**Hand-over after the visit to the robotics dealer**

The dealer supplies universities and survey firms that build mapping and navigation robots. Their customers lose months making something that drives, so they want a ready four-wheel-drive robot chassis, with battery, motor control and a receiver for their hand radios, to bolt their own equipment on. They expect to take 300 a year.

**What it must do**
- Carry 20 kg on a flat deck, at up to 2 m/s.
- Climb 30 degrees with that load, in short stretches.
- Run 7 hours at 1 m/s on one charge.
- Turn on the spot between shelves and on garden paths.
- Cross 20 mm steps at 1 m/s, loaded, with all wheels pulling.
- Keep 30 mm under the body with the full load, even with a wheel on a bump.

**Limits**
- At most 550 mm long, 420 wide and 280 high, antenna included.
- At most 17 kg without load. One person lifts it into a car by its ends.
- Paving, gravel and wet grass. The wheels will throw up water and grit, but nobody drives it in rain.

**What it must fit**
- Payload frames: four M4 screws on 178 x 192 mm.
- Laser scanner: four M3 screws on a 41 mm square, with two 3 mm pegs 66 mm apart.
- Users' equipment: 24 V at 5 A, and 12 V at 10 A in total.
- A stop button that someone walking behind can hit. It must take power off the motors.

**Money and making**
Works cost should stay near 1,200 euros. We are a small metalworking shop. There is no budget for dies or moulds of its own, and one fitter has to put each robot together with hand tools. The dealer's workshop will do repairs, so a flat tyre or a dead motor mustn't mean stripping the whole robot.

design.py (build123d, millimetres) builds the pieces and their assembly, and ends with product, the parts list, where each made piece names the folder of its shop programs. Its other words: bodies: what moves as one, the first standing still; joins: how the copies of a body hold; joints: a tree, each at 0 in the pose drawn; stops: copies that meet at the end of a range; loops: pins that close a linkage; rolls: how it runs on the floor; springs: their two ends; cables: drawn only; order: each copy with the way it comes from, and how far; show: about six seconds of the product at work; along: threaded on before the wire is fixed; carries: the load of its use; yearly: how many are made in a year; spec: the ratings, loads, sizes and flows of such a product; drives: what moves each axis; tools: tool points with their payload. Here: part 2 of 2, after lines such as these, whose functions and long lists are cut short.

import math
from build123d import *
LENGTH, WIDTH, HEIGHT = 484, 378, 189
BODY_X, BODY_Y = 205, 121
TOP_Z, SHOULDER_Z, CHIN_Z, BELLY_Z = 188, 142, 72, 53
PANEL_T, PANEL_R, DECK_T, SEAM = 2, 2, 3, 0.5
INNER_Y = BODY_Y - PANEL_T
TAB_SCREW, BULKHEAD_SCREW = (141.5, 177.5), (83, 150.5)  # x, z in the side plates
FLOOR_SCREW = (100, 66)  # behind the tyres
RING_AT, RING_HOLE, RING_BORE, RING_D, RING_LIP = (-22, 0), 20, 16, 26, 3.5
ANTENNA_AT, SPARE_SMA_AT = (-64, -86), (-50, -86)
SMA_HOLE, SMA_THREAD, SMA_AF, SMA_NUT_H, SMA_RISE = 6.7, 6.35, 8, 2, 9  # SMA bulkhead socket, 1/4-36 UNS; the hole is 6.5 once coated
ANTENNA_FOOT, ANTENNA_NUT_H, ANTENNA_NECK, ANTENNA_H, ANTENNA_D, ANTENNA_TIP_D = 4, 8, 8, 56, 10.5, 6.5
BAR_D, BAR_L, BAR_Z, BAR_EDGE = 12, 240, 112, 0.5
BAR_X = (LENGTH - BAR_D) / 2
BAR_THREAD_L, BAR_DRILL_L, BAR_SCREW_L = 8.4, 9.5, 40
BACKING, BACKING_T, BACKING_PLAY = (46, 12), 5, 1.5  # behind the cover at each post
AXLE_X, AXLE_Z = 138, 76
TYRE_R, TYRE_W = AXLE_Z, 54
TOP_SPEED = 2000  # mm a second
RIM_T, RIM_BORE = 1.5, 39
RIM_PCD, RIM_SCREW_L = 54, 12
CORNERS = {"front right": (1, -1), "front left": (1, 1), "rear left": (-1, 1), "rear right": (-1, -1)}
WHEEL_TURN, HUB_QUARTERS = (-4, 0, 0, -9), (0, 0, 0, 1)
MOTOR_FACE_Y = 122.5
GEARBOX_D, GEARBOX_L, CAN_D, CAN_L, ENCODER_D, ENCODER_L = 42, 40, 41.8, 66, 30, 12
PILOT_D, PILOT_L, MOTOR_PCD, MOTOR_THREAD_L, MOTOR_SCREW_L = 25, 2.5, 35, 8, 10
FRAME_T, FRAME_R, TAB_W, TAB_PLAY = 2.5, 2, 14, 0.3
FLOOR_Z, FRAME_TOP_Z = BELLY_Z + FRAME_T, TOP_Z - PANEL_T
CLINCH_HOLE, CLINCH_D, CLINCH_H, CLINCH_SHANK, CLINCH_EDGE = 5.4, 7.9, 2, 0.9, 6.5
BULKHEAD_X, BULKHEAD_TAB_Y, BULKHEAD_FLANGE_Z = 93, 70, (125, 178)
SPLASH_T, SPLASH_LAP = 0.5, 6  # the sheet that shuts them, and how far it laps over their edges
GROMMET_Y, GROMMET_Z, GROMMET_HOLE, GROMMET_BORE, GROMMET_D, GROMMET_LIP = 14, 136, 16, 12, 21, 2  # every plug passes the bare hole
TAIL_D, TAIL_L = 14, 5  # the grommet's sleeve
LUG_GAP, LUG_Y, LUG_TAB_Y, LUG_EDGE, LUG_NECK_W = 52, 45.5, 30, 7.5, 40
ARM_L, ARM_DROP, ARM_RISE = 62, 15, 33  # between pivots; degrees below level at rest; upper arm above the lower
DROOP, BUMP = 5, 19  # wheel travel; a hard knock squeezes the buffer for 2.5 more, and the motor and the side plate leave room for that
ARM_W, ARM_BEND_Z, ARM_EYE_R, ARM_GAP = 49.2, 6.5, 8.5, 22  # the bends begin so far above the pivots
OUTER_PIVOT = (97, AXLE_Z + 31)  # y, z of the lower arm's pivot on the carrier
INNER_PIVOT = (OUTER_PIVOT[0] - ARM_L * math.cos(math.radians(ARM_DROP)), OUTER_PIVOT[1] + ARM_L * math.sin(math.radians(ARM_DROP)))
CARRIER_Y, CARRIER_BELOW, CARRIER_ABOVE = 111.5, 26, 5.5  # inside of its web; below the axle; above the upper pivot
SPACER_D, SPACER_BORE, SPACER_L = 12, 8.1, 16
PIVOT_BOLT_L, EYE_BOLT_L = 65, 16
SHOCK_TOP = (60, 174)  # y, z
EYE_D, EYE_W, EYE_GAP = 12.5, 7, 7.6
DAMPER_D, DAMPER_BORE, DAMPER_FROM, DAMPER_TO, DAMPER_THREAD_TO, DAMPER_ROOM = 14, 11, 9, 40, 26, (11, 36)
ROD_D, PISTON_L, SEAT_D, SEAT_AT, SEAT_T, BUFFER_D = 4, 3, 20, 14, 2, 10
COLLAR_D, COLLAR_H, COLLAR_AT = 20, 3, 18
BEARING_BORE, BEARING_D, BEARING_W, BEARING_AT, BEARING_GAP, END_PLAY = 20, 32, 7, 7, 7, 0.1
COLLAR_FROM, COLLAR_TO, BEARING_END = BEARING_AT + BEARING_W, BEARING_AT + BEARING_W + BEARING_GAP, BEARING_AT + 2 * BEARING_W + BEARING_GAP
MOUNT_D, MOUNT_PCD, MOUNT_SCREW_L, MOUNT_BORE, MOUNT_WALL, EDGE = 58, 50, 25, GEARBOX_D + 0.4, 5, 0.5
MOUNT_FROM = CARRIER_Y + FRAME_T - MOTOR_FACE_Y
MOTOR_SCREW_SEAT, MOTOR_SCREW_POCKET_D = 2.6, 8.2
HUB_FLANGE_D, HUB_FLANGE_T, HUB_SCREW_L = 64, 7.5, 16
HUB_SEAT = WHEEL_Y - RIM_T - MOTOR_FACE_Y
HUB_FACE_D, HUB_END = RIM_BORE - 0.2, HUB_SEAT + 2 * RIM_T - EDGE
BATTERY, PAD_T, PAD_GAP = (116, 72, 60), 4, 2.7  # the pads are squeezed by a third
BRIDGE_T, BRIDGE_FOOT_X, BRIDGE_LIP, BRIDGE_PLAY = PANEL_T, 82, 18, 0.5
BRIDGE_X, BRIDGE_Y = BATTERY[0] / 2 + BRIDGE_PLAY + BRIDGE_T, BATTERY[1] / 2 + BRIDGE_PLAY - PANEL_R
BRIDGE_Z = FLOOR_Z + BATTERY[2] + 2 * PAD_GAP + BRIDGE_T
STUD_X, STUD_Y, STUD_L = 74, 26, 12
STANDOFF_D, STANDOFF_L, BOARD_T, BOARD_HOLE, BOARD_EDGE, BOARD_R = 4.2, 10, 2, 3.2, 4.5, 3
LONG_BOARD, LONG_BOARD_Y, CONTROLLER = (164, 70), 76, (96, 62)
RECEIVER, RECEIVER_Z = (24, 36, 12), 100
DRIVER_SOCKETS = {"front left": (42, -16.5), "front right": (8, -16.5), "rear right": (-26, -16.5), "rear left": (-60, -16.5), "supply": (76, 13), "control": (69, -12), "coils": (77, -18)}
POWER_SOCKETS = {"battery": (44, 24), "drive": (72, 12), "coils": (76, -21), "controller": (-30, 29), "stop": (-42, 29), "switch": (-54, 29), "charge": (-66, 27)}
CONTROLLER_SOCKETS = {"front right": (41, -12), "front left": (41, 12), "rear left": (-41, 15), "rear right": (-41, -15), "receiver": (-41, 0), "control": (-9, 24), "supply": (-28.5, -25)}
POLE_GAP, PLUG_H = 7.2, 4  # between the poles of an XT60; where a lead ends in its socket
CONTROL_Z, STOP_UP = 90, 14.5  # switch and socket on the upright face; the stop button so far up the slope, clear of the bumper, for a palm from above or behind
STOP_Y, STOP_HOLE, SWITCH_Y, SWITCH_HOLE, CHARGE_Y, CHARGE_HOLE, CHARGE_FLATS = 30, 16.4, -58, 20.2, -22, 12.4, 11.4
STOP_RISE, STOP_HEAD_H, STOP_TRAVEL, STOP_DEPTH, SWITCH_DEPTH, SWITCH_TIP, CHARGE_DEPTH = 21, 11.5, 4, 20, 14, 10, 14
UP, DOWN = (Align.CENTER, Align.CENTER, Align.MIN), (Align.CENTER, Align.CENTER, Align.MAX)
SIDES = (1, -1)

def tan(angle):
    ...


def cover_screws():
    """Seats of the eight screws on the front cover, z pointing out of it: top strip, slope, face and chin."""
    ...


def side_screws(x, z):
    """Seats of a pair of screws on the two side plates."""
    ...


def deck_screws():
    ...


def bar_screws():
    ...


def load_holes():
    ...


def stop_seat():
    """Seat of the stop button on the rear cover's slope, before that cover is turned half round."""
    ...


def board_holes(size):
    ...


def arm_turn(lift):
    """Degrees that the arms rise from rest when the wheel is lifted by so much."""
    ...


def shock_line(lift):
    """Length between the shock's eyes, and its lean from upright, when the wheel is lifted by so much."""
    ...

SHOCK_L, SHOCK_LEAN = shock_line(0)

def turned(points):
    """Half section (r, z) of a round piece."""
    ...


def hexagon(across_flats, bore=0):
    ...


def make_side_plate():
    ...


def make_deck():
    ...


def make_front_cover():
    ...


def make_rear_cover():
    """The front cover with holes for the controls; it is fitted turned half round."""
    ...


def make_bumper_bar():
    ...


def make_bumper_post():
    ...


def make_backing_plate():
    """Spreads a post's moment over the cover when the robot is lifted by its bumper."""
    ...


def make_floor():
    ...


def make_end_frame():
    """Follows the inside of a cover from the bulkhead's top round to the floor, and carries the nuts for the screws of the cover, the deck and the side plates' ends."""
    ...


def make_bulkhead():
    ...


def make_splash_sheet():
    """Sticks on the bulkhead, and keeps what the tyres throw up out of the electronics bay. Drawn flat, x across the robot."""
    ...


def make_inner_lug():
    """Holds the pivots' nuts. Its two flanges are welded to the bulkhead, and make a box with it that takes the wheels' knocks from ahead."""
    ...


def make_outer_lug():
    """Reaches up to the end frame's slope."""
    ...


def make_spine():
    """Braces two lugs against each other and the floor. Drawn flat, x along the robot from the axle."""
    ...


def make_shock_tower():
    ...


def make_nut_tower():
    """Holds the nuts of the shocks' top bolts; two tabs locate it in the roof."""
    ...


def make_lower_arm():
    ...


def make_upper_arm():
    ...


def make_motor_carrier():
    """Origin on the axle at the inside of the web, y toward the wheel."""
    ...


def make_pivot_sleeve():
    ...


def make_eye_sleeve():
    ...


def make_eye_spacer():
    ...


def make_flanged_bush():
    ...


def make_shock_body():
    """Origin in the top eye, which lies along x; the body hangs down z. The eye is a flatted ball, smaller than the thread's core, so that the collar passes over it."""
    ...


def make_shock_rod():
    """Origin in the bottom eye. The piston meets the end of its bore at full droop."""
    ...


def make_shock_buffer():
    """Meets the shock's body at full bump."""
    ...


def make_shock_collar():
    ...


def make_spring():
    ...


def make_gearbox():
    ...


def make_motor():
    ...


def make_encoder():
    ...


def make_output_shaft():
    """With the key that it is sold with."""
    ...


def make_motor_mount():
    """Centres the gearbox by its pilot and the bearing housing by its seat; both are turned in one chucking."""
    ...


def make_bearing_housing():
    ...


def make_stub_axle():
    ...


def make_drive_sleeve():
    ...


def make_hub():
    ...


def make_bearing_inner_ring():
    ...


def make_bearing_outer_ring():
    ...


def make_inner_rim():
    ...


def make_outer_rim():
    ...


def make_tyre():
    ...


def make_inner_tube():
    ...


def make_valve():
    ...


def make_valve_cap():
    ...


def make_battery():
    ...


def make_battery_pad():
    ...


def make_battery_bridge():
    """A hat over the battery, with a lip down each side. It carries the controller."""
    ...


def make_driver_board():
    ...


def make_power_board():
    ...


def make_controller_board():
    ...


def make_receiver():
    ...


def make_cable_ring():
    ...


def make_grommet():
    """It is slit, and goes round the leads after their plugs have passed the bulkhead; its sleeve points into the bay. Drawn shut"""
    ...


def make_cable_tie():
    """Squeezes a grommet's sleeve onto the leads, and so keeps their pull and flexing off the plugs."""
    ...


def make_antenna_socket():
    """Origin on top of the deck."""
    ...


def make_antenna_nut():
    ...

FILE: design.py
def make_antenna_plug():
    with BuildPart() as plug:
        extrude(Pos(0, 0, ANTENNA_FOOT) * hexagon(SMA_AF), amount=ANTENNA_NUT_H)
        Cylinder(SMA_THREAD / 2, SMA_RISE, align=UP, mode=Mode.SUBTRACT)
    return plug.part


def make_antenna_sheath():
    foot, tip = ANTENNA_FOOT + ANTENNA_NUT_H, ANTENNA_H - ANTENNA_TIP_D / 2
    with BuildPart() as sheath:
        with BuildSketch(Plane.XZ):
            with BuildLine():
                Polyline((0, ANTENNA_H), (0, foot), (SMA_AF / 2, foot), (SMA_AF / 2 + 0.3, foot + ANTENNA_NECK), (ANTENNA_D / 2, foot + ANTENNA_NECK + 1))
                SagittaArc((ANTENNA_D / 2, foot + ANTENNA_NECK + 1), (ANTENNA_TIP_D / 2, tip), -0.3)
                RadiusArc((ANTENNA_TIP_D / 2, tip), (0, ANTENNA_H), -ANTENNA_TIP_D / 2)
            make_face()
        revolve()
    return sheath.part


# ---- Controls on the rear cover: origin on the cover's face, z pointing out ----

def make_stop_body():
    with BuildPart() as body:
        Cylinder(10, 5, align=UP)
        fillet(body.edges().group_by(Axis.Z)[-1], 1.2)
        Cylinder(8, 9.5, align=DOWN)  # M16 x 1
        with Locations((0, 0, 5)):
            Hole(6.7, STOP_TRAVEL + 0.8)
    return body.part


def make_stop_head():
    with BuildPart() as head:
        with Locations((0, 0, STOP_RISE)):
            Cylinder(15, STOP_HEAD_H, align=DOWN)
        fillet(head.edges().group_by(Axis.Z)[-1], 8)
        with Locations((0, 0, 4.2)):
            Cylinder(6.6, STOP_RISE - STOP_HEAD_H, align=UP)
    return head.part


def make_stop_nut():
    with BuildPart() as nut:
        with Locations((0, 0, -PANEL_T)):
            Cylinder(10, 4, align=DOWN)
            Hole(8)
    return nut.part


def make_stop_contacts():
    with BuildPart() as contacts:
        with Locations((0, 0, -9.5)):
            Box(20, 20, 6, align=DOWN)
            Box(17.3, 17.8, STOP_DEPTH - 9.5, align=DOWN)
        fillet(contacts.edges().filter_by(Axis.Z), 2)
        with Locations((0, 0, -STOP_DEPTH)):
            with GridLocations(0, 8.8, 1, 2):
                Box(0.5, 2.8, 6, align=DOWN)
    return contacts.part


def make_switch_body():
    r = SWITCH_HOLE / 2 - 0.25
    with BuildPart() as body:
        Cylinder(11.5, 2, align=UP)
        fillet(body.edges().group_by(Axis.Z)[-1], 1)
        Cylinder(r, SWITCH_DEPTH, align=DOWN)
        with BuildSketch(Plane.XZ):
            Polygon((r + 0.25, -PANEL_T), (r + 0.8, -PANEL_T - 0.4), (r - 0.2, 1 - SWITCH_DEPTH), (r - 1, 1 - SWITCH_DEPTH), (r - 1, -PANEL_T), align=None)
            mirror(about=Plane.YZ)
        extrude(amount=2.5, both=True)  # sprung wings
        Sphere(8.5, mode=Mode.SUBTRACT)
        with Locations((0, 0, -SWITCH_DEPTH)):
            with GridLocations(0, 7, 1, 2):
                Box(4.8, 0.8, 8, align=DOWN)
    return body.part


def make_switch_rocker():
    r = 8.4
    with BuildPart() as rocker:
        Sphere(r)
        with BuildSketch(Plane.YZ):
            Polygon((-r, -r / 2), (r, -r / 2), (r, 1.8 + r * tan(2 * SWITCH_TIP)), (0, 1.8), (-r, 1.8), align=None)
        extrude(amount=r, both=True, mode=Mode.INTERSECT)
    return rocker.part


def make_charge_socket():
    with BuildPart() as socket:
        Cylinder(6, CHARGE_DEPTH, align=DOWN)  # M12 x 1
        Box(CHARGE_FLATS - 0.4, CHARGE_HOLE, 2 * CHARGE_DEPTH, mode=Mode.INTERSECT)
        Cylinder(6.9, 2, align=UP)
        with BuildSketch(Plane.XY.offset(2)):  # for a 5.5 x 2.5 plug
            Circle(3.15)
            Circle(1.2, mode=Mode.SUBTRACT)
        extrude(amount=-10, mode=Mode.SUBTRACT)
        with Locations((0, 0, -CHARGE_DEPTH)):
            with GridLocations(0, 6, 1, 2):
                Box(2.2, 0.4, 4.5, align=DOWN)
    return socket.part


def make_charge_nut():
    with BuildPart() as nut:
        extrude(Pos(0, 0, -PANEL_T) * hexagon(14, 12), amount=-4.3)
    return nut.part


# ---- Fasteners ----

CAP_HEADS = {3: (5.5, 2.5), 4: (7, 3), 5: (8.5, 4)}  # ISO 4762: head, key
BUTTON_HEADS = {3: (5.7, 1.65, 2), 4: (7.6, 2.2, 2.5)}  # ISO 7380: head, its height, key
WASHERS = {4: (4.3, 9, 0.8), 5: (5.3, 10, 1)}  # ISO 7089: bore, outside, thickness


def make_cap_screw(d, length):
    head, key = CAP_HEADS[d]
    with BuildPart() as screw:
        revolve(turned([(0, -length), (0.38 * d, -length), (d / 2, 0.12 * d - length), (d / 2, 0), (head / 2, 0), (head / 2, 0.9 * d), (head / 2 - 0.1 * d, d), (0, d)]))
        extrude(Pos(0, 0, d) * hexagon(key), amount=-0.55 * d, mode=Mode.SUBTRACT)
    return screw.part


def make_button_screw(d, length):
    head, high, key = BUTTON_HEADS[d]
    with BuildPart() as screw:
        with BuildSketch(Plane.XZ):
            with BuildLine():
                Polyline((0.4 * d, high), (0, high), (0, -length), (0.38 * d, -length), (d / 2, 0.12 * d - length), (d / 2, 0), (head / 2, 0), (head / 2, 0.15 * high))
                RadiusArc((0.4 * d, high), (head / 2, 0.15 * high), head / 2)
            make_face()
        revolve()
        extrude(Pos(0, 0, high) * hexagon(key), amount=-0.7 * high, mode=Mode.SUBTRACT)
    return screw.part


def make_washer(d):
    bore, outside, thickness = WASHERS[d]
    with BuildPart() as washer:
        Cylinder(outside / 2, thickness, align=UP)
        Hole(bore / 2)
    return washer.part


def make_lock_nut():
    with BuildPart() as nut:
        extrude(hexagon(7), amount=3.2)
        Cylinder(3.3, 5, align=UP)
        chamfer(nut.edges().group_by(Axis.Z)[-1], 0.5)
        Hole(2)
    return nut.part


def make_clinch_nut():
    with BuildPart() as nut:
        Cylinder(CLINCH_D / 2, CLINCH_H, align=UP)
        Cylinder(CLINCH_HOLE / 2, CLINCH_SHANK, align=DOWN)
        Hole(2)
    return nut.part


def make_standoff():
    with BuildPart() as standoff:
        Cylinder(STANDOFF_D / 2, STANDOFF_L, align=UP)
        Hole(1.5)
    return standoff.part


def make_stud():
    with BuildPart() as stud:
        Cylinder(2, STUD_L, align=UP)
        chamfer(stud.edges().group_by(Axis.Z)[-1], 0.5)
    return stud.part


# ---- Where things stand ----

ENDS = [Rot(0, 0, 0), Rot(0, 0, 180)]  # front, rear
ACROSS = Plane.YZ.location  # stands a flat piece across the robot
ALONG_X, INWARD = Rot(0, 90, 0), Rot(180, 0, 0)
CORNER = [Location((sx * AXLE_X, 0, 0), (0, 0, 90 - 90 * sy)) for sx, sy in CORNERS.values()]  # y toward the wheel
AXLE = [corner * Plane((0, MOTOR_FACE_Y, AXLE_Z), (-1, 0, 0), (0, 1, 0)).location for corner in CORNER]
HUB = [axle * Rot(0, 0, turn + 90 * quarters) for axle, turn, quarters in zip(AXLE, WHEEL_TURN, HUB_QUARTERS)]
WHEEL = [axle * Location((0, 0, HUB_SEAT + RIM_T), (0, 0, turn)) for axle, turn in zip(AXLE, WHEEL_TURN)]
BEARING = [axle * Pos(0, 0, z) for axle in AXLE for z in (BEARING_AT, COLLAR_TO)]
ARM = [corner * Location((0, INNER_PIVOT[0], INNER_PIVOT[1] + rise), (-ARM_DROP, 0, 0)) for corner in CORNER for rise in (0, ARM_RISE)]
SHOCK = [corner * Location((0, *SHOCK_TOP), (SHOCK_LEAN, 0, 0)) for corner in CORNER]
PIVOTS = [(y, z + rise) for y, z in (INNER_PIVOT, OUTER_PIVOT) for rise in (0, ARM_RISE)]  # inner lower and upper, outer lower and upper
PIVOT = [Location((sx * AXLE_X, sy * y, z), (0, 90 * sx, 0)) for sx, sy in CORNERS.values() for y, z in PIVOTS]  # z toward the robot's end
TOP_EYE = [Location((sx * AXLE_X, sy * SHOCK_TOP[0], SHOCK_TOP[1]), (0, 90 * sx, 0)) for sx, sy in CORNERS.values()]
BOARD = [Pos(0, LONG_BOARD_Y, BELLY_Z + STANDOFF_L), Pos(0, -LONG_BOARD_Y, BELLY_Z + STANDOFF_L), Pos(0, 0, BRIDGE_Z - BRIDGE_T + STANDOFF_L)]  # driver, power, controller
BOARD_SCREW = [board * Pos(*hole) for board, size in zip(BOARD, (LONG_BOARD, LONG_BOARD, CONTROLLER)) for hole in board_holes(size)]
STUD = [Pos(sx * STUD_X, sy * STUD_Y, BELLY_Z) for sx in SIDES for sy in SIDES]
GROMMET = [end * Plane((BULKHEAD_X - SPLASH_T, side * GROMMET_Y, GROMMET_Z), (0, -1, 0), (-1, 0, 0)).location for end in ENDS for side in SIDES]
ANTENNA = Pos(*ANTENNA_AT, HEIGHT)
STOP = ENDS[1] * stop_seat()
SWITCH, CHARGE = (Location((-BODY_X, y, CONTROL_Z), (0, -90, 0)) for y in (SWITCH_Y, CHARGE_Y))
# Every panel screw: the plate that holds its nut, the thickness of the panel, and its seat
PANEL_SCREWS = [(plate, thickness, end * seat) for n, end in enumerate(ENDS, 1) for plate, thickness, seats in (
    (f"End frame-{n}", PANEL_T, cover_screws()), (f"End frame-{n}", DECK_T, deck_screws()), (f"End frame-{n}", PANEL_T, side_screws(*TAB_SCREW)),
    (f"Bulkhead-{n}", PANEL_T, side_screws(*BULKHEAD_SCREW)), ("Floor-1", PANEL_T, side_screws(*FLOOR_SCREW))) for seat in seats]


def copies(part, places):
    return [place * part for place in places]


if __name__ == "__main__":
    lock_nut, clinch_nut, washer = make_lock_nut(), make_clinch_nut(), make_washer(4)
    pivot_nuts = [pivot * INWARD * Pos(0, 0, LUG_GAP / 2 + FRAME_T) for pivot in PIVOT]
    rim_screws = [wheel * hole * Pos(0, 0, RIM_T) for wheel in WHEEL for hole in PolarLocations(RIM_PCD / 2, 4)]
    posts = [end * seat for end in ENDS for seat in bar_screws()]
    assembly = Compound(children=[
        Location() * make_floor(),  # Floor-1
        *copies(make_end_frame(), ENDS),  # End frame
        *copies(make_bulkhead(), ENDS),  # Bulkhead
        *copies(make_inner_lug(), [end * Pos(AXLE_X - LUG_GAP / 2 - FRAME_T, 0, 0) * ACROSS for end in ENDS]),  # Inner lug
        *copies(make_outer_lug(), [end * Pos(AXLE_X + LUG_GAP / 2, 0, 0) * ACROSS for end in ENDS]),  # Outer lug
        *copies(make_spine(), [end * Location((AXLE_X, FRAME_T / 2, 0), (90, 0, 0)) for end in ENDS]),  # Spine
        *copies(make_shock_tower(), [end * Pos(AXLE_X + EYE_GAP / 2, 0, 0) * ACROSS for end in ENDS]),  # Shock tower
        *copies(make_nut_tower(), [end * Pos(AXLE_X - EYE_GAP / 2 - FRAME_T, 0, 0) * ACROSS for end in ENDS]),  # Nut tower
        *copies(make_splash_sheet(), [end * Pos(BULKHEAD_X - SPLASH_T, 0, 0) * ACROSS for end in ENDS]),  # Splash sheet
        *copies(clinch_nut, [seat * INWARD * Pos(0, 0, thickness + FRAME_T) for _, thickness, seat in PANEL_SCREWS]),  # Clinch nut
        *copies(make_stud(), STUD),  # Stud
        *copies(make_standoff(), [screw * Pos(0, 0, -STANDOFF_L) for screw in BOARD_SCREW]),  # Standoff
        *copies(make_side_plate(), [end * Location((0, -INNER_Y, 0), (90, 0, 0)) for end in ENDS]),  # Side plate
        Location((0, 0, FRAME_TOP_Z)) * make_deck(),  # Deck-1
        *copies(clinch_nut, [Pos(*hole, FRAME_TOP_Z) * INWARD for hole in load_holes()]),  # Load nut
        ENDS[0] * make_front_cover(),  # Front cover-1
        ENDS[1] * make_rear_cover(),  # Rear cover-1
        *copies(make_button_screw(4, 8), [seat for _, _, seat in PANEL_SCREWS]),  # Panel screw
        *copies(make_bumper_bar(), [end * Plane((BAR_X, 0, BAR_Z), (-1, 0, 0), (0, 1, 0)).location for end in ENDS]),  # Bumper bar
        *copies(make_bumper_post(), posts),  # Bumper post
        *copies(make_backing_plate(), [post * INWARD * Pos(0, 0, PANEL_T) for post in posts]),  # Backing plate
        *copies(washer, [post * INWARD * Pos(0, 0, PANEL_T + BACKING_T) for post in posts]),  # Bumper washer
        *copies(make_cap_screw(4, BAR_SCREW_L), [post * INWARD * Pos(0, 0, PANEL_T + BACKING_T + WASHERS[4][2]) for post in posts]),  # Bumper screw
        *copies(make_lower_arm(), ARM[::2]),  # Lower arm
        *copies(make_upper_arm(), ARM[1::2]),  # Upper arm
        *copies(make_flanged_bush(), [arm * Location((side * ARM_W / 2, y, 0), (0, 90 * side, 0)) for arm in ARM for side in SIDES for y in (0, ARM_L)]),  # Bush
        *copies(make_pivot_sleeve(), PIVOT),  # Pivot sleeve
        *copies(make_cap_screw(4, PIVOT_BOLT_L), [pivot * Pos(0, 0, LUG_GAP / 2 + FRAME_T) for pivot in PIVOT]),  # Pivot bolt
        *copies(clinch_nut, [nut for n, nut in enumerate(pivot_nuts) if n % 4 < 2]),  # Lug nut
        *copies(lock_nut, [nut for n, nut in enumerate(pivot_nuts) if n % 4 >= 2]),  # Pivot nut
        *copies(make_motor_carrier(), [corner * Pos(0, CARRIER_Y, AXLE_Z) for corner in CORNER]),  # Motor carrier
        *copies(make_eye_spacer(), [corner * Pos(side * (EYE_GAP + SPACER_L) / 2, *OUTER_PIVOT) * ALONG_X for corner in CORNER for side in SIDES]),  # Eye spacer
        *copies(make_shock_body(), SHOCK),  # Shock body
        *copies(make_shock_rod(), [shock * Pos(0, 0, -SHOCK_L) for shock in SHOCK]),  # Shock rod
        *copies(make_shock_buffer(), [shock * Pos(0, 0, SEAT_AT + SEAT_T - SHOCK_L) for shock in SHOCK]),  # Shock buffer
        *copies(make_shock_collar(), [shock * Pos(0, 0, -COLLAR_AT) for shock in SHOCK]),  # Shock collar
        *copies(make_spring(), [shock * Pos(0, 0, SEAT_AT - SHOCK_L) for shock in SHOCK]),  # Spring
        *copies(make_eye_sleeve(), TOP_EYE),  # Eye sleeve
        *copies(make_cap_screw(4, EYE_BOLT_L), [eye * Pos(0, 0, EYE_GAP / 2 + FRAME_T) for eye in TOP_EYE]),  # Eye bolt
        *copies(clinch_nut, [eye * INWARD * Pos(0, 0, EYE_GAP / 2 + FRAME_T) for eye in TOP_EYE]),  # Eye nut
        *copies(make_gearbox(), AXLE),  # Gearbox
        *copies(make_motor(), AXLE),  # Motor
        *copies(make_encoder(), AXLE),  # Encoder
        *copies(make_output_shaft(), HUB),  # Output shaft
        *copies(make_motor_mount(), AXLE),  # Motor mount
        *copies(make_button_screw(4, MOTOR_SCREW_L), [axle * hole * Pos(0, 0, MOTOR_SCREW_SEAT) for axle in AXLE for hole in PolarLocations(MOTOR_PCD / 2, 4)]),  # Motor screw
        *copies(make_bearing_housing(), AXLE),  # Bearing housing
        *copies(make_cap_screw(4, MOUNT_SCREW_L), [axle * hole * Pos(0, 0, MOUNT_FROM - FRAME_T) * INWARD for axle in AXLE for hole in PolarLocations(MOUNT_PCD / 2, 4, 45)]),  # Mount screw
        *copies(make_bearing_outer_ring(), BEARING),  # Bearing outer ring
        *copies(make_bearing_inner_ring(), BEARING),  # Bearing inner ring
        *copies(make_drive_sleeve(), HUB),  # Drive sleeve
        *copies(make_stub_axle(), HUB),  # Stub axle
        *copies(make_hub(), HUB),  # Hub
        *copies(washer, [hub * Pos(0, 0, HUB_END) for hub in HUB]),  # Hub washer
        *copies(make_cap_screw(4, HUB_SCREW_L), [hub * Pos(0, 0, HUB_END + WASHERS[4][2]) for hub in HUB]),  # Hub screw
        *copies(make_inner_rim(), [wheel * INWARD for wheel in WHEEL]),  # Inner rim
        *copies(make_outer_rim(), WHEEL),  # Outer rim
        *copies(make_tyre(), WHEEL),  # Tyre
        *copies(make_inner_tube(), WHEEL),  # Inner tube
        *copies(make_valve(), WHEEL),  # Valve
        *copies(make_valve_cap(), WHEEL),  # Valve cap
        *copies(make_washer(5), rim_screws),  # Rim washer
        *copies(make_cap_screw(5, RIM_SCREW_L), [screw * Pos(0, 0, WASHERS[5][2]) for screw in rim_screws]),  # Rim screw
        Location((0, 0, FLOOR_Z + PAD_GAP)) * make_battery(),  # Battery-1
        *copies(make_battery_pad(), [Pos(0, 0, FLOOR_Z), Pos(0, 0, BRIDGE_Z - BRIDGE_T - PAD_T)]),  # Battery pad
        Location() * make_battery_bridge(),  # Battery bridge-1
        *copies(lock_nut, [stud * Pos(0, 0, FRAME_T + BRIDGE_T) for stud in STUD]),  # Bridge nut
        BOARD[0] * make_driver_board(),  # Driver board-1
        BOARD[1] * make_power_board(),  # Power board-1
        BOARD[2] * make_controller_board(),  # Controller board-1
        *copies(make_button_screw(3, 6), [screw * Pos(0, 0, BOARD_T) for screw in BOARD_SCREW]),  # Board screw
        Location((-BRIDGE_X, 0, RECEIVER_Z), (0, -90, 0)) * make_receiver(),  # Receiver-1
        *copies(make_grommet(), GROMMET),  # Grommet
        *copies(make_cable_tie(), [place * Pos(0, 0, GROMMET_LIP + TAIL_L / 2) for place in GROMMET]),  # Cable tie
        Location((*RING_AT, HEIGHT)) * make_cable_ring(),  # Cable ring-1
        ANTENNA * make_antenna_socket(),  # Antenna socket-1
        ANTENNA * make_antenna_nut(),  # Antenna nut-1
        ANTENNA * make_antenna_plug(),  # Antenna plug-1
        ANTENNA * make_antenna_sheath(),  # Antenna sheath-1
        STOP * make_stop_body(),  # Stop body-1
        STOP * make_stop_head(),  # Stop head-1
        STOP * make_stop_nut(),  # Stop nut-1
        STOP * make_stop_contacts(),  # Stop contacts-1
        SWITCH * make_switch_body(),  # Switch body-1
        SWITCH * make_switch_rocker(),  # Switch rocker-1
        CHARGE * make_charge_socket(),  # Charge socket-1
        CHARGE * make_charge_nut(),  # Charge nut-1
    ])


# ---- The product ----

def named(piece, *numbers):
    return [f"{piece}-{n}" for n in numbers]


def at(place):
    return list(place.position)


def out_of(place):
    """The way that a place's z points."""
    return list(place.z_axis.direction)


def put(parts, way=None, travel=30):
    parts = [parts] if isinstance(parts, str) else parts
    return {"put": parts, "from": list(way), "travel": travel} if way else {"put": parts}


def thread(male, d, pitch, start, end):
    return {"male": male, "d": d, "pitch": pitch, "from": list(start), "to": list(end)}


def made(folder, material, finish, **more):
    return {"folder": folder, "material": material, "finish": finish, **more}


def bought(name, material, finish, grams, **more):
    return {"bought": name, "material": material, "finish": finish, "grams": grams, **more}


STEEL, CARRIER_STEEL, SHAFT_STEEL, STAINLESS = "mild steel S235", "structural steel S355", "steel C45", "stainless steel 304"
SHEET_ALLOY, BAR_ALLOY, HARD_ALLOY = "aluminium 5052-H32", "aluminium 6061-T6", "aluminium 7075-T6"
BLACK, OFF_WHITE, BLACK_ANODISED = "#1c1c1e paint", "#efeee4 paint", "black anodised"
GEARMOTOR = "planetary gear motor 42 mm, 24 V 100 W, 27:1, 290 rpm free, 3.3 N m at 5.6 A, 6 N m at 9.9 A, keyed shaft, with thermal cut-out and 400-line optical encoder"
WHEEL_UNIT = "pneumatic wheel 6 x 2 in with split steel rim, inner tube and angled valve, 60 kg"
SHOCK_UNIT = "oil-filled aluminium shock absorber, 14 mm threaded body, 8 mm eyes"
STOP_UNIT = "short-bodied emergency stop button 16 mm, low 30 mm head, twist release, 1 NC, 2 A 30 V DC"
SWITCH_UNIT = "snap-in rocker switch, 23 bezel, 1 pole, 10 A 30 V DC"
CHARGE_UNIT = "metal charging socket for a 5.5 x 2.5 plug, M12, 30 V 5 A"
SMA_UNIT = "SMA bulkhead socket 1/4-36 with nut and coaxial lead"
ANTENNA_UNIT = "stub antenna 2.4 GHz with SMA plug"
SMA_PITCH = 25.4 / 36

PIECES = {
    "Floor": made("floor", STEEL, BLACK),
    "End frame": made("end_frame", STEEL, BLACK),
    "Bulkhead": made("bulkhead", STEEL, BLACK),
    "Inner lug": made("inner_lug", STEEL, BLACK),
    "Outer lug": made("outer_lug", STEEL, BLACK),
    "Spine": made("spine", STEEL, BLACK),
    "Shock tower": made("shock_tower", STEEL, BLACK),
    "Nut tower": made("nut_tower", STEEL, BLACK),
    "Splash sheet": made("splash_sheet", "PC", "black plastic"),
    "Side plate": made("side_plate", SHEET_ALLOY, BLACK),
    "Deck": made("deck", SHEET_ALLOY, BLACK),
    "Front cover": made("front_cover", SHEET_ALLOY, OFF_WHITE),
    "Rear cover": made("rear_cover", SHEET_ALLOY, OFF_WHITE),
    "Bumper bar": made("bumper_bar", BAR_ALLOY, BLACK_ANODISED),
    "Bumper post": made("bumper_post", BAR_ALLOY, BLACK_ANODISED),
    "Backing plate": made("backing_plate", SHEET_ALLOY, "aluminium"),
    "Lower arm": made("lower_arm", STAINLESS, "stainless steel"),
    "Upper arm": made("upper_arm", STAINLESS, "stainless steel"),
    "Motor carrier": made("motor_carrier", CARRIER_STEEL, "zinc steel"),
    "Pivot sleeve": made("pivot_sleeve", HARD_ALLOY, "grey anodised"),
    "Eye sleeve": made("eye_sleeve", HARD_ALLOY, "grey anodised"),
    "Eye spacer": made("eye_spacer", "acetal (POM)", "white plastic"),
    "Spring": made("spring", "spring steel", "zinc steel"),
    "Motor mount": made("motor_mount", BAR_ALLOY, BLACK_ANODISED),
    "Bearing housing": made("bearing_housing", BAR_ALLOY, BLACK_ANODISED),
    "Stub axle": made("stub_axle", SHAFT_STEEL, "blackened steel"),
    "Drive sleeve": made("drive_sleeve", SHAFT_STEEL, "blackened steel"),
    "Hub": made("hub", BAR_ALLOY, BLACK_ANODISED),
    "Battery bridge": made("battery_bridge", SHEET_ALLOY, "aluminium"),
    "Battery pad": made("battery_pad", "foam", "dark grey plastic"),
    "Driver board": made("driver_board", "FR4", "green plastic"),
    "Power board": made("power_board", "FR4", "green plastic"),
    "Controller board": made("controller_board", "FR4", "green plastic"),
    "Gearbox": bought(GEARMOTOR, "steel", "steel", 280, threads=[thread(False, 4, 0.7, at(hole), at(hole * Pos(0, 0, -MOTOR_THREAD_L))) for hole in PolarLocations(MOTOR_PCD / 2, 4)]),
    "Motor": bought(GEARMOTOR, "steel", "zinc steel", 350),

    "Encoder": bought(GEARMOTOR, "ABS", "black plastic", 12),
    "Output shaft": bought(GEARMOTOR, "steel", "steel", 12),
    # The four rim screws close the split rim on its hub for good. Wheel and hub go on and come off as one, inflated, by the centre screw.
    "Inner rim": bought(WHEEL_UNIT, "steel", "zinc steel", 65),
    "Outer rim": bought(WHEEL_UNIT, "steel", "zinc steel", 65),
    "Tyre": bought(WHEEL_UNIT, "rubber", "black rubber", 290),
    "Inner tube": bought(WHEEL_UNIT, "rubber", "black rubber", 55),
    "Valve": bought(WHEEL_UNIT, "brass", "brass", 8),
    "Valve cap": bought(WHEEL_UNIT, "PP", "black plastic", 1),
    "Shock body": bought(SHOCK_UNIT, "aluminium", "aluminium", 14, threads=[thread(True, DAMPER_D, 1, (0, 0, -DAMPER_FROM), (0, 0, -DAMPER_THREAD_TO))]),
    "Shock rod": bought(SHOCK_UNIT, "steel", "steel", 12),
    "Shock buffer": bought(SHOCK_UNIT, "rubber", "black rubber", 0.5),
    "Shock collar": bought("slotted ring or lock nut M14x1, 4 slots, 20 x 3", "aluminium", "aluminium", 1.3, threads=[thread(False, DAMPER_D, 1, (0, 0, 0), (0, 0, COLLAR_H))]),
    "Bush": bought("flanged plain bush 8 x 10 x 5.5, flange 15, plastic", "filled pa6 with solid lubricant", "dark grey plastic", 0.37),
    "Bearing outer ring": {"bought": "BEARING 6804"},
    "Bearing inner ring": {"bought": "BEARING 6804"},
    "Battery": bought("lithium-ion battery pack 6S3P, 22.2 V 9 Ah, 60 A peak, with protection board and thermistor", "PVC", "#2457a8 plastic", 950),
    "Receiver": bought("radio control receiver 2.4 GHz, 6 channels, 5 V", "ABS", "black plastic", 10),
    "Grommet": bought("slit push-in rubber sleeve grommet for a 16 hole, bore 12, panel 3", "rubber", "black rubber", 1.5, flexible=True),
    "Cable tie": bought("cable tie 2.5 x 100, nylon, 80 N", "pa66", "natural white nylon", 0.3, flexible=True),
    "Cable ring": bought("push-in rubber grommet for a 20 hole, bore 16, panel 3", "rubber", "black rubber", 2.8, flexible=True),
    "Antenna socket": bought(SMA_UNIT, "brass", "gold", 4, threads=[thread(True, SMA_THREAD, SMA_PITCH, (0, 0, -DECK_T), (0, 0, SMA_RISE))]),
    "Antenna nut": bought("SMA nut 1/4-36, 8 across flats", "brass", "gold", 0.4, threads=[thread(False, SMA_THREAD, SMA_PITCH, (0, 0, 0), (0, 0, SMA_NUT_H))]),
    "Antenna plug": bought(ANTENNA_UNIT, "brass", "gold", 2.5, threads=[thread(False, SMA_THREAD, SMA_PITCH, (0, 0, ANTENNA_FOOT), (0, 0, SMA_RISE))]),
    "Antenna sheath": bought(ANTENNA_UNIT, "TPE", "black plastic", 4),
    "Stop body": bought(STOP_UNIT, "PA6", "black plastic", 5, threads=[thread(True, 16, 1, (0, 0, -9.5), (0, 0, -0.5))]),
    "Stop head": bought(STOP_UNIT, "PA6", "red plastic", 6),
    "Stop contacts": bought(STOP_UNIT, "PA6", "grey plastic", 5),
    # The stop button and the charging socket are each sold with their nut
    "Stop nut": bought("ring nut M16x1 of the stop button", "PA6", "black plastic", 0.6, threads=[thread(False, 16, 1, (0, 0, -PANEL_T - 4), (0, 0, -PANEL_T))]),
    "Switch body": bought(SWITCH_UNIT, "PA6", "black plastic", 4),
    "Switch rocker": bought(SWITCH_UNIT, "PA6", "black plastic", 1),
    "Charge socket": bought(CHARGE_UNIT, "brass", "nickel", 7, threads=[thread(True, 12, 1, (0, 0, -CHARGE_DEPTH), (0, 0, -0.5))]),
    "Charge nut": bought("panel nut M12x1, 14 across flats", "brass", "nickel", 2, threads=[thread(False, 12, 1, (0, 0, -PANEL_T - 4.3), (0, 0, -PANEL_T))]),
    **{name: {"bought": "CLINCH M4"} for name in ("Clinch nut", "Lug nut", "Eye nut", "Load nut")},
    "Stud": {"bought": f"STUD M4x{STUD_L}"},
    "Standoff": {"bought": f"STANDOFF M3x{STANDOFF_L}"},
    "Panel screw": {"bought": "ISO7380 M4x8", "finish": "stainless steel"},
    "Board screw": {"bought": "ISO7380 M3x6"},
    # These screws go in with medium thread locker, but for the outer pivots' bolts, which have lock nuts.
    "Bumper screw": {"bought": f"ISO4762 M4x{BAR_SCREW_L}", "finish": "zinc steel"},
    "Pivot bolt": {"bought": f"ISO4762 M4x{PIVOT_BOLT_L}", "finish": "zinc steel"},
    "Eye bolt": {"bought": f"ISO4762 M4x{EYE_BOLT_L}", "finish": "zinc steel"},
    "Motor screw": {"bought": f"ISO7380 M4x{MOTOR_SCREW_L}", "finish": "zinc steel"},
    "Mount screw": {"bought": f"ISO4762 M4x{MOUNT_SCREW_L}", "finish": "zinc steel"},
    "Hub screw": {"bought": f"ISO4762 M4x{HUB_SCREW_L}", "finish": "stainless steel"},
    "Rim screw": {"bought": f"ISO4762 M5x{RIM_SCREW_L}", "finish": "zinc steel"},
    **{name: {"bought": "ISO10511 M4"} for name in ("Pivot nut", "Bridge nut")},
    **{name: {"bought": "ISO7089 M4"} for name in ("Bumper washer", "Hub washer")},
    "Rim washer": {"bought": "ISO7089 M5"},
}

ABOVE, BELOW = (0, 0, 1), (0, 0, -1)
SWING = [arm_turn(lift) for lift in (-DROOP, BUMP)]
STROKE = [SHOCK_L - shock_line(lift)[0] for lift in (-DROOP, BUMP)]
SHOCK_SWING = [shock_line(lift)[1] - SHOCK_LEAN for lift in (-DROOP, BUMP)]
bodies = {"frame": ["Floor-1"], "stop head": ["Stop head-1"], "rocker": ["Switch rocker-1"]}
joints = [
    {"name": "emergency stop", "type": "slide", "on": "frame", "moves": "stop head", "at": at(STOP), "axis": out_of(STOP * INWARD), "range": [0, STOP_TRAVEL], "holds_by": ["Stop head-1", "Stop body-1"]},
    {"name": "main switch", "type": "hinge", "on": "frame", "moves": "rocker", "at": at(SWITCH), "axis": list(BELOW), "range": [0, 2 * SWITCH_TIP], "holds_by": ["Switch rocker-1", "Switch body-1"]},
]
loops, stops, springs, drives, fit_corners, fit_wheels = [], [], [], [], [], []

# The frame is MIG welded. Tabs locate bulkheads, lugs and nut towers; the jig's spacers, bolted into the pivots' nuts, hold each fork's gap and its holes in line.
# A spine is welded to the floor at its two ends only: between them the encoders pass it.
joins = [[a, b, "weld"] for n in (1, 2) for a, b in (
    (f"Bulkhead-{n}", "Floor-1"), (f"End frame-{n}", f"Bulkhead-{n}"), (f"End frame-{n}", "Floor-1"), (f"Spine-{n}", "Floor-1"), (f"Inner lug-{n}", f"Bulkhead-{n}"),
    *[(lug, other) for lug in (f"Inner lug-{n}", f"Outer lug-{n}") for other in ("Floor-1", f"Spine-{n}", f"End frame-{n}")],
    *[(tower, f"End frame-{n}") for tower in (f"Shock tower-{n}", f"Nut tower-{n}")])]
joins += [[f"Lug nut-{n}", f"Inner lug-{(n + 3) // 4}", "press"] for n in range(1, 9)]
joins += [[nut, plate, "press"] for n in (1, 2, 3, 4) for nut, plate in ((f"Eye nut-{n}", f"Nut tower-{(n + 1) // 2}"), (f"Load nut-{n}", "Deck-1"))]
joins += [[f"Clinch nut-{n}", plate, "press"] for n, (plate, _, _) in enumerate(PANEL_SCREWS, 1)]
joins += [[part, "Floor-1", "press"] for part in named("Stud", 1, 2, 3, 4) + named("Standoff", *range(1, 9))]
joins += [[part, "Battery bridge-1", "press"] for part in named("Standoff", *range(9, 13))]
joins += [[f"Grommet-{n}", f"Bulkhead-{(n + 1) // 2}", "snap"] for n in (1, 2, 3, 4)]
joins += [[f"Cable tie-{n}", f"Grommet-{n}", "tie"] for n in (1, 2, 3, 4)]
joins += [["Cable ring-1", "Deck-1", "snap"], ["Switch body-1", "Rear cover-1", "snap"]]
joins += [["Battery pad-1", "Floor-1", "glue"], ["Battery pad-2", "Battery bridge-1", "glue"], ["Receiver-1", "Battery bridge-1", "glue"]]  # self-adhesive
joins += [[f"Splash sheet-{n}", f"Bulkhead-{n}", "glue"] for n in (1, 2)]  # self-adhesive

for k, (name, (sx, sy)) in enumerate(CORNERS.items()):
    n, four = k + 1, range(4 * k + 1, 4 * k + 5)
    lower, upper = f"Lower arm-{n}", f"Upper arm-{n}"
    bushes = {lower: named("Bush", *range(8 * k + 1, 8 * k + 5)), upper: named("Bush", *range(8 * k + 5, 8 * k + 9))}
    sleeves, bolts, motor_screws, mount_screws = (named(part, *four) for part in ("Pivot sleeve", "Pivot bolt", "Motor screw", "Mount screw"))
    nuts, spacers, inner_rings, outer_rings = (named(part, 2 * n - 1, 2 * n) for part in ("Pivot nut", "Eye spacer", "Bearing inner ring", "Bearing outer ring"))
    gearmotor = [f"{part}-{n}" for part in ("Gearbox", "Motor", "Encoder", "Output shaft")]
    shock = [f"{part}-{n}" for part in ("Shock body", "Shock rod", "Shock buffer")]
    wheel = [f"{part}-{n}" for part in ("Inner rim", "Outer rim", "Tyre", "Inner tube", "Valve", "Valve cap")]
    pivots, along, outward, endward = [at(pivot) for pivot in PIVOT[4 * k:4 * k + 4]], [sy, 0, 0], (0, sy, 0), (sx, 0, 0)
    inward, middleward, up_shock = (0, -sy, 0), (-sx, 0, 0), out_of(SHOCK[k])

    bodies |= {
        f"{name} lower arm": [lower, *bushes[lower]],
        f"{name} upper arm": [upper, *bushes[upper]],
        f"{name} carrier": [f"Motor carrier-{n}", *gearmotor[:3], f"Motor mount-{n}", f"Bearing housing-{n}", *outer_rings, *motor_screws, *mount_screws, *sleeves[2:], *bolts[2:], *nuts, *spacers],
        f"{name} wheel": [f"{part}-{n}" for part in ("Hub", "Stub axle", "Drive sleeve", "Output shaft", "Hub washer", "Hub screw")] + inner_rings + wheel + named("Rim washer", *four) + named("Rim screw", *four),
        f"{name} shock": [shock[0], f"Shock collar-{n}", f"Spring-{n}"],
        f"{name} rod": shock[1:],
    }
    joints += [
        {"name": f"{name} suspension", "type": "hinge", "on": "frame", "moves": f"{name} lower arm", "at": pivots[0], "axis": along, "range": SWING, "holds_by": "load", "lifted": True},
        {"name": f"{name} upper pivot", "type": "hinge", "on": "frame", "moves": f"{name} upper arm", "at": pivots[1], "axis": along, "range": SWING},
        {"name": f"{name} outer pivot", "type": "hinge", "on": f"{name} lower arm", "moves": f"{name} carrier", "at": pivots[2], "axis": along, "range": [-SWING[1], -SWING[0]]},
        {"name": f"{name} top eye", "type": "hinge", "on": "frame", "moves": f"{name} shock", "at": at(SHOCK[k]), "axis": along, "range": SHOCK_SWING},
        {"name": f"{name} stroke", "type": "slide", "on": f"{name} shock", "moves": f"{name} rod", "at": at(SHOCK[k] * Pos(0, 0, -DAMPER_TO)), "axis": up_shock, "range": STROKE},
        {"name": f"{name} wheel", "type": "hinge", "on": f"{name} carrier", "moves": f"{name} wheel", "at": at(WHEEL[k]), "axis": [0, 1, 0]},
    ]
    loops += [{"between": [f"{name} upper arm", f"{name} carrier"], "at": pivots[3], "axis": along}, {"between": [f"{name} rod", f"{name} carrier"], "at": pivots[2], "axis": along}]
    stops += [{"joint": f"{name} suspension", "at": arm_turn(lift), "between": [part, shock[0]]} for lift, part in ((-DROOP, shock[1]), (BUMP, shock[2]))]
    springs.append({"copy": f"Spring-{n}", "from": [f"{name} rod", at(SHOCK[k] * Pos(0, 0, SEAT_AT - SHOCK_L))], "to": [f"{name} shock", at(SHOCK[k] * Pos(0, 0, -COLLAR_AT))]})
    # With 20 kg aboard a turn on the spot takes 2.6 to 3.4 N m on roads (friction 0.6 to 0.8), and 30 degrees up to 5.3 at the rear wheels; empty, 1.5 and 2.2.
    drives.append({"joint": f"{name} wheel", "by": [gearmotor[0], gearmotor[3]], "rated": 3.3, "peak": 6, "speed": round(math.degrees(TOP_SPEED / TYRE_R))})
    joins += [[bush, arm, "press"] for arm in bushes for bush in bushes[arm]]
    joins += [[ring, f"Stub axle-{n}", "press"] for ring in inner_rings]

    fit_corners += [
        {"group": f"{name} axle", "steps": [put(f"Stub axle-{n}"), put([inner_rings[0], outer_rings[0]], inward), put([inner_rings[1], outer_rings[1]], outward)]},
        {"group": f"{name} housing", "steps": [put(f"Bearing housing-{n}"), put(f"@{name} axle", inward, 40)]},
        {"group": f"{name} motor", "steps": [put(gearmotor), put(f"Motor mount-{n}", outward, 40), put(motor_screws, outward), put(f"Drive sleeve-{n}", outward)]},
        {"group": f"{name} drive", "steps": [put(f"Motor carrier-{n}"), put(f"@{name} motor", outward, 130), put(f"@{name} housing", outward), put(mount_screws, inward)]},
        {"group": f"{name} coil-over", "steps": [put(shock), put(f"Spring-{n}", up_shock, 80), put(f"Shock collar-{n}", up_shock), put(f"Eye sleeve-{n}", endward)]},
        {"group": f"{name} upper link", "steps": [put(upper), put(bushes[upper][:2], along), put(bushes[upper][2:], (-sy, 0, 0))]},
        {"group": f"{name} corner", "steps": [
            put(lower), put(bushes[lower][:2], along), put(bushes[lower][2:], (-sy, 0, 0)), put(spacers, outward), put(f"@{name} coil-over", up_shock), put(sleeves[::2], endward, 60),
            {"put": [f"@{name} upper link"], "path": [[0, -sy * 55, 55 * tan(ARM_DROP)], [0, 0, 60]]}, put(sleeves[1::2], endward, 60), put(f"@{name} drive", outward, 120), put(bolts[2:], endward, 70), put(nuts, middleward, 15)]},
        {"put": [f"@{name} corner"], "path": [[0, 0, -10], [0, sy * 135, 0]]},
        put([*bolts[:2], f"Eye bolt-{n}"], endward, 110),
    ]
    fit_wheels += [
        {"group": f"{name} road wheel", "steps": [put(f"Hub-{n}"), put(wheel, outward, 50), put(named("Rim washer", *four), outward), put(named("Rim screw", *four), outward)]},
        put(f"@{name} road wheel", outward, 50), put(f"Hub washer-{n}", outward), put(f"Hub screw-{n}", outward),
    ]


def clinched(plate):
    """Steps that press a plate's nuts in from its inner face."""
    return [put(plate)] + [put(f"Clinch nut-{n}", out_of(seat * INWARD), 8) for n, (holder, _, seat) in enumerate(PANEL_SCREWS, 1) if holder == plate]


def screwed(seats):
    """Steps that drive the panel screws of these seats, at both ends of the robot."""
    places = [(end * seat).position for end in ENDS for seat in seats]
    return [put(f"Panel screw-{n}", out_of(seat), 12) for n, (_, _, seat) in enumerate(PANEL_SCREWS, 1) if seat.position in places]


order = [*clinched("Floor-1"), put(named("Stud", 1, 2, 3, 4) + named("Standoff", *range(1, 9)), BELOW, 15)]
for n, sx in enumerate(SIDES, 1):
    order += [
        {"group": f"inner lug {n}", "steps": [put(f"Inner lug-{n}"), put(named("Lug nut", *range(4 * n - 3, 4 * n + 1)), (-sx, 0, 0), 20)]},
        put(f"@inner lug {n}", ABOVE), put(f"Outer lug-{n}", ABOVE), put(f"Spine-{n}", ABOVE, 140),
        {"group": f"bulkhead {n}", "steps": clinched(f"Bulkhead-{n}")}, put(f"@bulkhead {n}", ABOVE, 140),
        {"group": f"nut tower {n}", "steps": [put(f"Nut tower-{n}"), put(named("Eye nut", 2 * n - 1, 2 * n), (-sx, 0, 0), 8)]},
        {"group": f"end frame {n}", "steps": [*clinched(f"End frame-{n}"), put(f"@nut tower {n}", BELOW, 20), put(f"Shock tower-{n}", BELOW, 20)]}, put(f"@end frame {n}", (sx, 0, 0), 120),
    ]
order += [
    *[{"put": [f"Splash sheet-{n}"], "path": [[-sx * 8, 0, 0], [0, 0, 140]]} for n, sx in enumerate(SIDES, 1)], *fit_corners,
    put(["Driver board-1", "Power board-1"], ABOVE, 140), put(named("Board screw", *range(1, 9)), ABOVE, 12), put("Battery pad-1", ABOVE, 140), put("Battery-1", ABOVE, 140),
    {"group": "bridge", "steps": [
        put("Battery bridge-1"), put(named("Standoff", *range(9, 13)), BELOW, 15), put("Battery pad-2", BELOW, 70), put("Receiver-1", (-1, 0, 0)),
        put("Controller board-1", ABOVE), put(named("Board screw", *range(9, 13)), ABOVE, 12)]},
    put("@bridge", ABOVE, 140), put(named("Bridge nut", 1, 2, 3, 4), ABOVE, 15),
    put(named("Side plate", 1, 2), ABOVE, 140), *screwed([*side_screws(*TAB_SCREW), *side_screws(*BULKHEAD_SCREW), *side_screws(*FLOOR_SCREW)]), *fit_wheels,
]
controls = [
    put(["Stop body-1", "Stop head-1"], out_of(STOP)), put("Stop nut-1", out_of(STOP * INWARD)), put("Stop contacts-1", out_of(STOP * INWARD)),
    put(["Switch body-1", "Switch rocker-1"], (-1, 0, 0)), put("Charge socket-1", (-1, 0, 0)), put("Charge nut-1", (1, 0, 0)),
]
for n, (cover, sx, fittings) in enumerate((("Front cover-1", 1, []), ("Rear cover-1", -1, controls)), 1):
    pair = (2 * n - 1, 2 * n)
    order += [
        {"group": f"cover {n}", "steps": [
            put(cover), put(named("Bumper post", *pair), (sx, 0, 0)), put(f"Bumper bar-{n}", (sx, 0, 0)), put(named("Backing plate", *pair), (-sx, 0, 0)),
            put(named("Bumper washer", *pair), (-sx, 0, 0)), put(named("Bumper screw", *pair), (-sx, 0, 0), 45), *fittings]},
        put(f"@cover {n}", (sx, 0, 0), 100),
    ]
order += [
    *screwed(cover_screws()),
    # All leads are now through the bulkheads; grommets and ties go round them from the open bay.
    put(named("Grommet", 1, 2), (-1, 0, 0), 15), put(named("Grommet", 3, 4), (1, 0, 0), 15), {"put": named("Cable tie", 1, 2, 3, 4), "in_place": "tied"},
    {"group": "deck", "steps": [
        put("Deck-1"), put(named("Load nut", 1, 2, 3, 4), BELOW, 8), put("Cable ring-1", ABOVE), put("Antenna socket-1", BELOW), put("Antenna nut-1", ABOVE), put(["Antenna plug-1", "Antenna sheath-1"], ABOVE)]},
    put("@deck", ABOVE), *screwed(deck_screws()),
]

FORWARD, LEFT, RIGHT = (1, 0, 0), (0, 1, 0), (0, -1, 0)


def lead(d, colour, *points):
    """A cable through points (place, direction), or (body, place, direction) where it isn't tied to the frame."""
    return {"d": d, "finish": f"{colour} rubber", "through": [[p[0] if len(p) == 3 else "frame", list(p[-2]), list(p[-1])] for p in points]}


def socket(board, place, beside=0):
    return at(BOARD[board] * Pos(place[0] + beside, place[1], BOARD_T + PLUG_H))


def above(point, z):
    return [point[0], point[1], z]


def through_grommet(sx, sy, dy, dz):
    """From the inner lug's window through the bulkhead and the grommet's sleeve, so far off their middle."""
    return [((sx * x, sy * GROMMET_Y + dy, GROMMET_Z + dz), (-sx, 0, 0)) for x in (BULKHEAD_X + 10, BULKHEAD_X - GROMMET_LIP - TAIL_L)]


def wheel_leads(name, sx, sy):
    outlet_y, outlet_z = sy * (MOTOR_FACE_Y - GEARBOX_L - CAN_L - ENCODER_L / 2), AXLE_Z + ENCODER_D / 2 + 1
    motor, encoder = socket(0, DRIVER_SOCKETS[name]), socket(2, CONTROLLER_SOCKETS[name])
    crossing = [((sx * 69, 3, 127), (-sx * 0.15, 1, -0.15)), ((sx * 58, 46, 118), (-sx, 0.4, -0.1))] if sy < 0 else [((sx * 66, 36, 132), (-sx * 0.4, 1, -0.1))]
    return [
        lead(4, "red", (f"{name} carrier", (sx * (AXLE_X - 3), outlet_y, outlet_z), ABOVE), *through_grommet(sx, sy, 0, -3), *crossing, (above(motor, 92), BELOW), (motor, BELOW)),
        lead(3, "grey", (f"{name} carrier", (sx * (AXLE_X + 3), outlet_y, outlet_z), ABOVE), *through_grommet(sx, sy, 0, 3.3),
             ((sx * 54, encoder[1], 157), (-sx, 0, 0)), (above(encoder, 144), BELOW), (encoder, BELOW)),
    ]


def control_lead(name, slack, sy, dy, bay):
    """From a control on the rear cover, where it ends in insulated push-on terminals, through both lugs and the bulkhead to the power board.

    slack: its loop behind the cover, which lets the cover come far enough off to pull the terminals."""
    end, y = socket(1, POWER_SOCKETS[name]), sy * GROMMET_Y + dy
    return lead(3, "black", *slack, ((-AXLE_X - LUG_GAP / 2 - 4, y, GROMMET_Z), FORWARD), *through_grommet(-1, sy, dy, 0), *bay, (above(end, 90), BELOW), (end, BELOW))


def across_bay(d, colour, start, end, z):
    """From the power board to the driver board, in front of the battery."""
    x = (start[0] + end[0]) / 2
    return lead(d, colour, (start, ABOVE), (above(start, z - 24), ABOVE), ((x, start[1] + 24, z), LEFT), ((x, end[1] - 24, z), LEFT), (above(end, z - 24), BELOW), (end, BELOW))


def battery_leads(colour, side):
    pole, start = socket(1, POWER_SOCKETS["battery"], side * POLE_GAP / 2), socket(1, POWER_SOCKETS["drive"])
    end = socket(0, DRIVER_SOCKETS["supply"])
    start[1], end[1] = start[1] - side * POLE_GAP / 2, end[1] + side * POLE_GAP / 2
    return [
        lead(3.5, colour, ((pole[0], -BATTERY[1] / 2, 106), RIGHT), (above(pole, 88), BELOW), (pole, BELOW)),
        across_bay(3.5, colour, start, end, 110 + side * POLE_GAP / 2),
    ]


def jumper(d, colour, start, end, top):
    """An arch between two upright sockets."""
    crown, way = [(start[0] + end[0]) / 2, (start[1] + end[1]) / 2, top], [end[0] - start[0], end[1] - start[1], 0]
    spring_line = top - math.hypot(*way) / 2
    rising = [(above(start, spring_line), ABOVE)] if spring_line > start[2] + d else []
    falling = [(above(end, spring_line), BELOW)] if spring_line > end[2] + d else []
    return lead(d, colour, (start, ABOVE), *rising, (crown, way), *falling, (end, BELOW))


RECEIVER_X = -BRIDGE_X - RECEIVER[2] / 2
product = {
    "name": "Four-wheel-drive robot chassis",
    "yearly": 300,
    "pieces": PIECES,
    "bodies": bodies,
    "joins": joins,
    "joints": joints,
    "loops": loops,
    "stops": stops,
    "springs": springs,
    "drives": drives,
    "rolls": {"along": [1, 0, 0], "wheels": [[f"{name} wheel", f"Tyre-{n}"] for n, name in enumerate(CORNERS, 1)]},
    "tools": [{"on": "Deck-1", "at": [0, 0, HEIGHT], "payload_kg": 20}],
    "carries": [{"on": ["Deck-1"], "newtons": 200}],
    # Rails
    #   battery   22.2 V (25.2 full), 60 A peak: 6S3P pack -> two 12 AWG leads, XT60 -> power board, fuses of 30 A (drive) and 15 A (24 V)
    #   24 V      battery through the main relay; its coil is fed by the rocker switch (2-core lead, 1 A fuse). Feeds the 5 A outlet, the converter and the controller
    #   drive     battery through the stop relay, 22 A rated, 40 A peak: two 12 AWG leads, XT60 -> driver board, where a 26 V suppressor clamps it.
    #             The rocker switch charges its capacitors through 47 ohm, and the relay closes only after that
    #   coils     of the stop relay and the four motor relays (2-core lead to the driver board), 0.11 A: from the rocker switch through the stop button's NC contact (2-core lead),
    #             and to ground through a transistor that the controller must arm, at the start and anew after every stop, and that a battery rail over 27.5 V turns off.
    #             Without them two contacts in series part each motor from the battery, and its relay shorts it through a braking resistor
    #   12 V      10 A step-down converter on the power board: three outlets; on a short it stops and tries again
    #   5 V       1.5 A converter on the controller (4-core lead: 24 V, ground, arm, state of the stop button): encoders and receiver
    #   3.3 V     0.3 A from 5 V: processor and inertial sensor
    #   charge    25.2 V 2 A: rear socket -> 2-core lead -> fuse and diode on the power board -> battery
    # Loads
    #   4 motors    5.6 A rated, chopped at 9.9 A: each a bridge of four 35 A transistors, a shunt in line, a 10 A fuse, a 16 A relay, 2-core 18 AWG lead, XT30 (15 A).
    #               There is no holding brake: stopped or switched off on 10 degrees, the loaded robot creeps at 0.15 m/s
    #   4 encoders  5 V 30 mA, A and B to a timer of the controller: 4-core lead, JST XH
    #   driver      8 PWM lines, 4 current signals and the drive rail's voltage: 16-core lead, IDC
    #   receiver    5 V 50 mA and its pulse train: 3-core lead; coaxial lead to the antenna
    "cables": [
        *[cable for name, (sx, sy) in CORNERS.items() for cable in wheel_leads(name, sx, sy)],
        *battery_leads("red", 1), *battery_leads("black", -1),
        across_bay(3, "black", socket(1, POWER_SOCKETS["coils"]), socket(0, DRIVER_SOCKETS["coils"]), 100),
        control_lead("stop", [(at(STOP * Pos(0, 0, -STOP_DEPTH - 3)), out_of(STOP * INWARD)), ((-175, 30, 112), BELOW), ((-181, 18, 98), (-0.5, -1, 0)), ((-187, 7, 118), ABOVE)],
                     1, -3.7, [((-68, -8, 134), RIGHT), ((-58, -42, 126), (0.6, -1, -0.6))]),
        control_lead("switch", [(at(SWITCH * Pos(0, 0, -SWITCH_DEPTH - 5)), FORWARD), ((-173, -62, 104), (0, -0.4, 1)), ((-180, -52, 126), (-0.4, 1, 0.3)), ((-184, -24, 134), (0.2, 1, 0.2))],
                     -1, 3.7, [((-67, -30, 128), (0.3, -1, -0.4))]),
        control_lead("charge", [(at(CHARGE * Pos(0, 0, -CHARGE_DEPTH - 3)), FORWARD), ((-176, -34, 90), RIGHT), ((-183, -47, 104), (-0.4, 0, 1)), ((-187, -30, 122), (0.1, 1, 0.7))],
                     -1, -3.7, [((-72, -32, 126), (0.3, -1, -0.9))]),
        jumper(3, "black", socket(1, POWER_SOCKETS["controller"]), socket(2, CONTROLLER_SOCKETS["supply"]), 158),
        jumper(5, "grey", socket(2, CONTROLLER_SOCKETS["control"]), socket(0, DRIVER_SOCKETS["control"]), 176),
        jumper(2.5, "black", [RECEIVER_X, 0, RECEIVER_Z + RECEIVER[0] / 2], socket(2, CONTROLLER_SOCKETS["receiver"]), 160),
        lead(2, "black", ((RECEIVER_X, -RECEIVER[1] / 2, RECEIVER_Z), RIGHT), ((RECEIVER_X - 8, -60, 112), (0, -1, 0.6)), ((ANTENNA_AT[0], ANTENNA_AT[1], 150), ABOVE), (at(ANTENNA * Pos(0, 0, -DECK_T - 9)), ABOVE)),
    ],
    "order": order,
    "show": [
        {"move": {"roll": 350}, "seconds": 1.5},
        {"move": {"roll": 450, **{f"front {side} suspension": arm_turn(BUMP - 2) for side in ("left", "right")}}, "seconds": 0.7},
        {"move": {"roll": 550, **{f"front {side} suspension": 0 for side in ("left", "right")}}, "seconds": 0.7},
        {"move": {"roll": 650, **{f"rear {side} suspension": arm_turn(BUMP - 2) for side in ("left", "right")}}, "seconds": 0.7},
        {"move": {"roll": 750, **{f"rear {side} suspension": 0 for side in ("left", "right")}}, "seconds": 0.7},
        {"move": {"roll": 0}, "seconds": 2},
    ],
    # 24 V is the name of the supply; the pack gives 22.2 on average
    "spec": {"size": [LENGTH, WIDTH, HEIGHT + ANTENNA_H], "grams": 15000, "volts": 24, "watts": 540, "run_hours": 7},
}
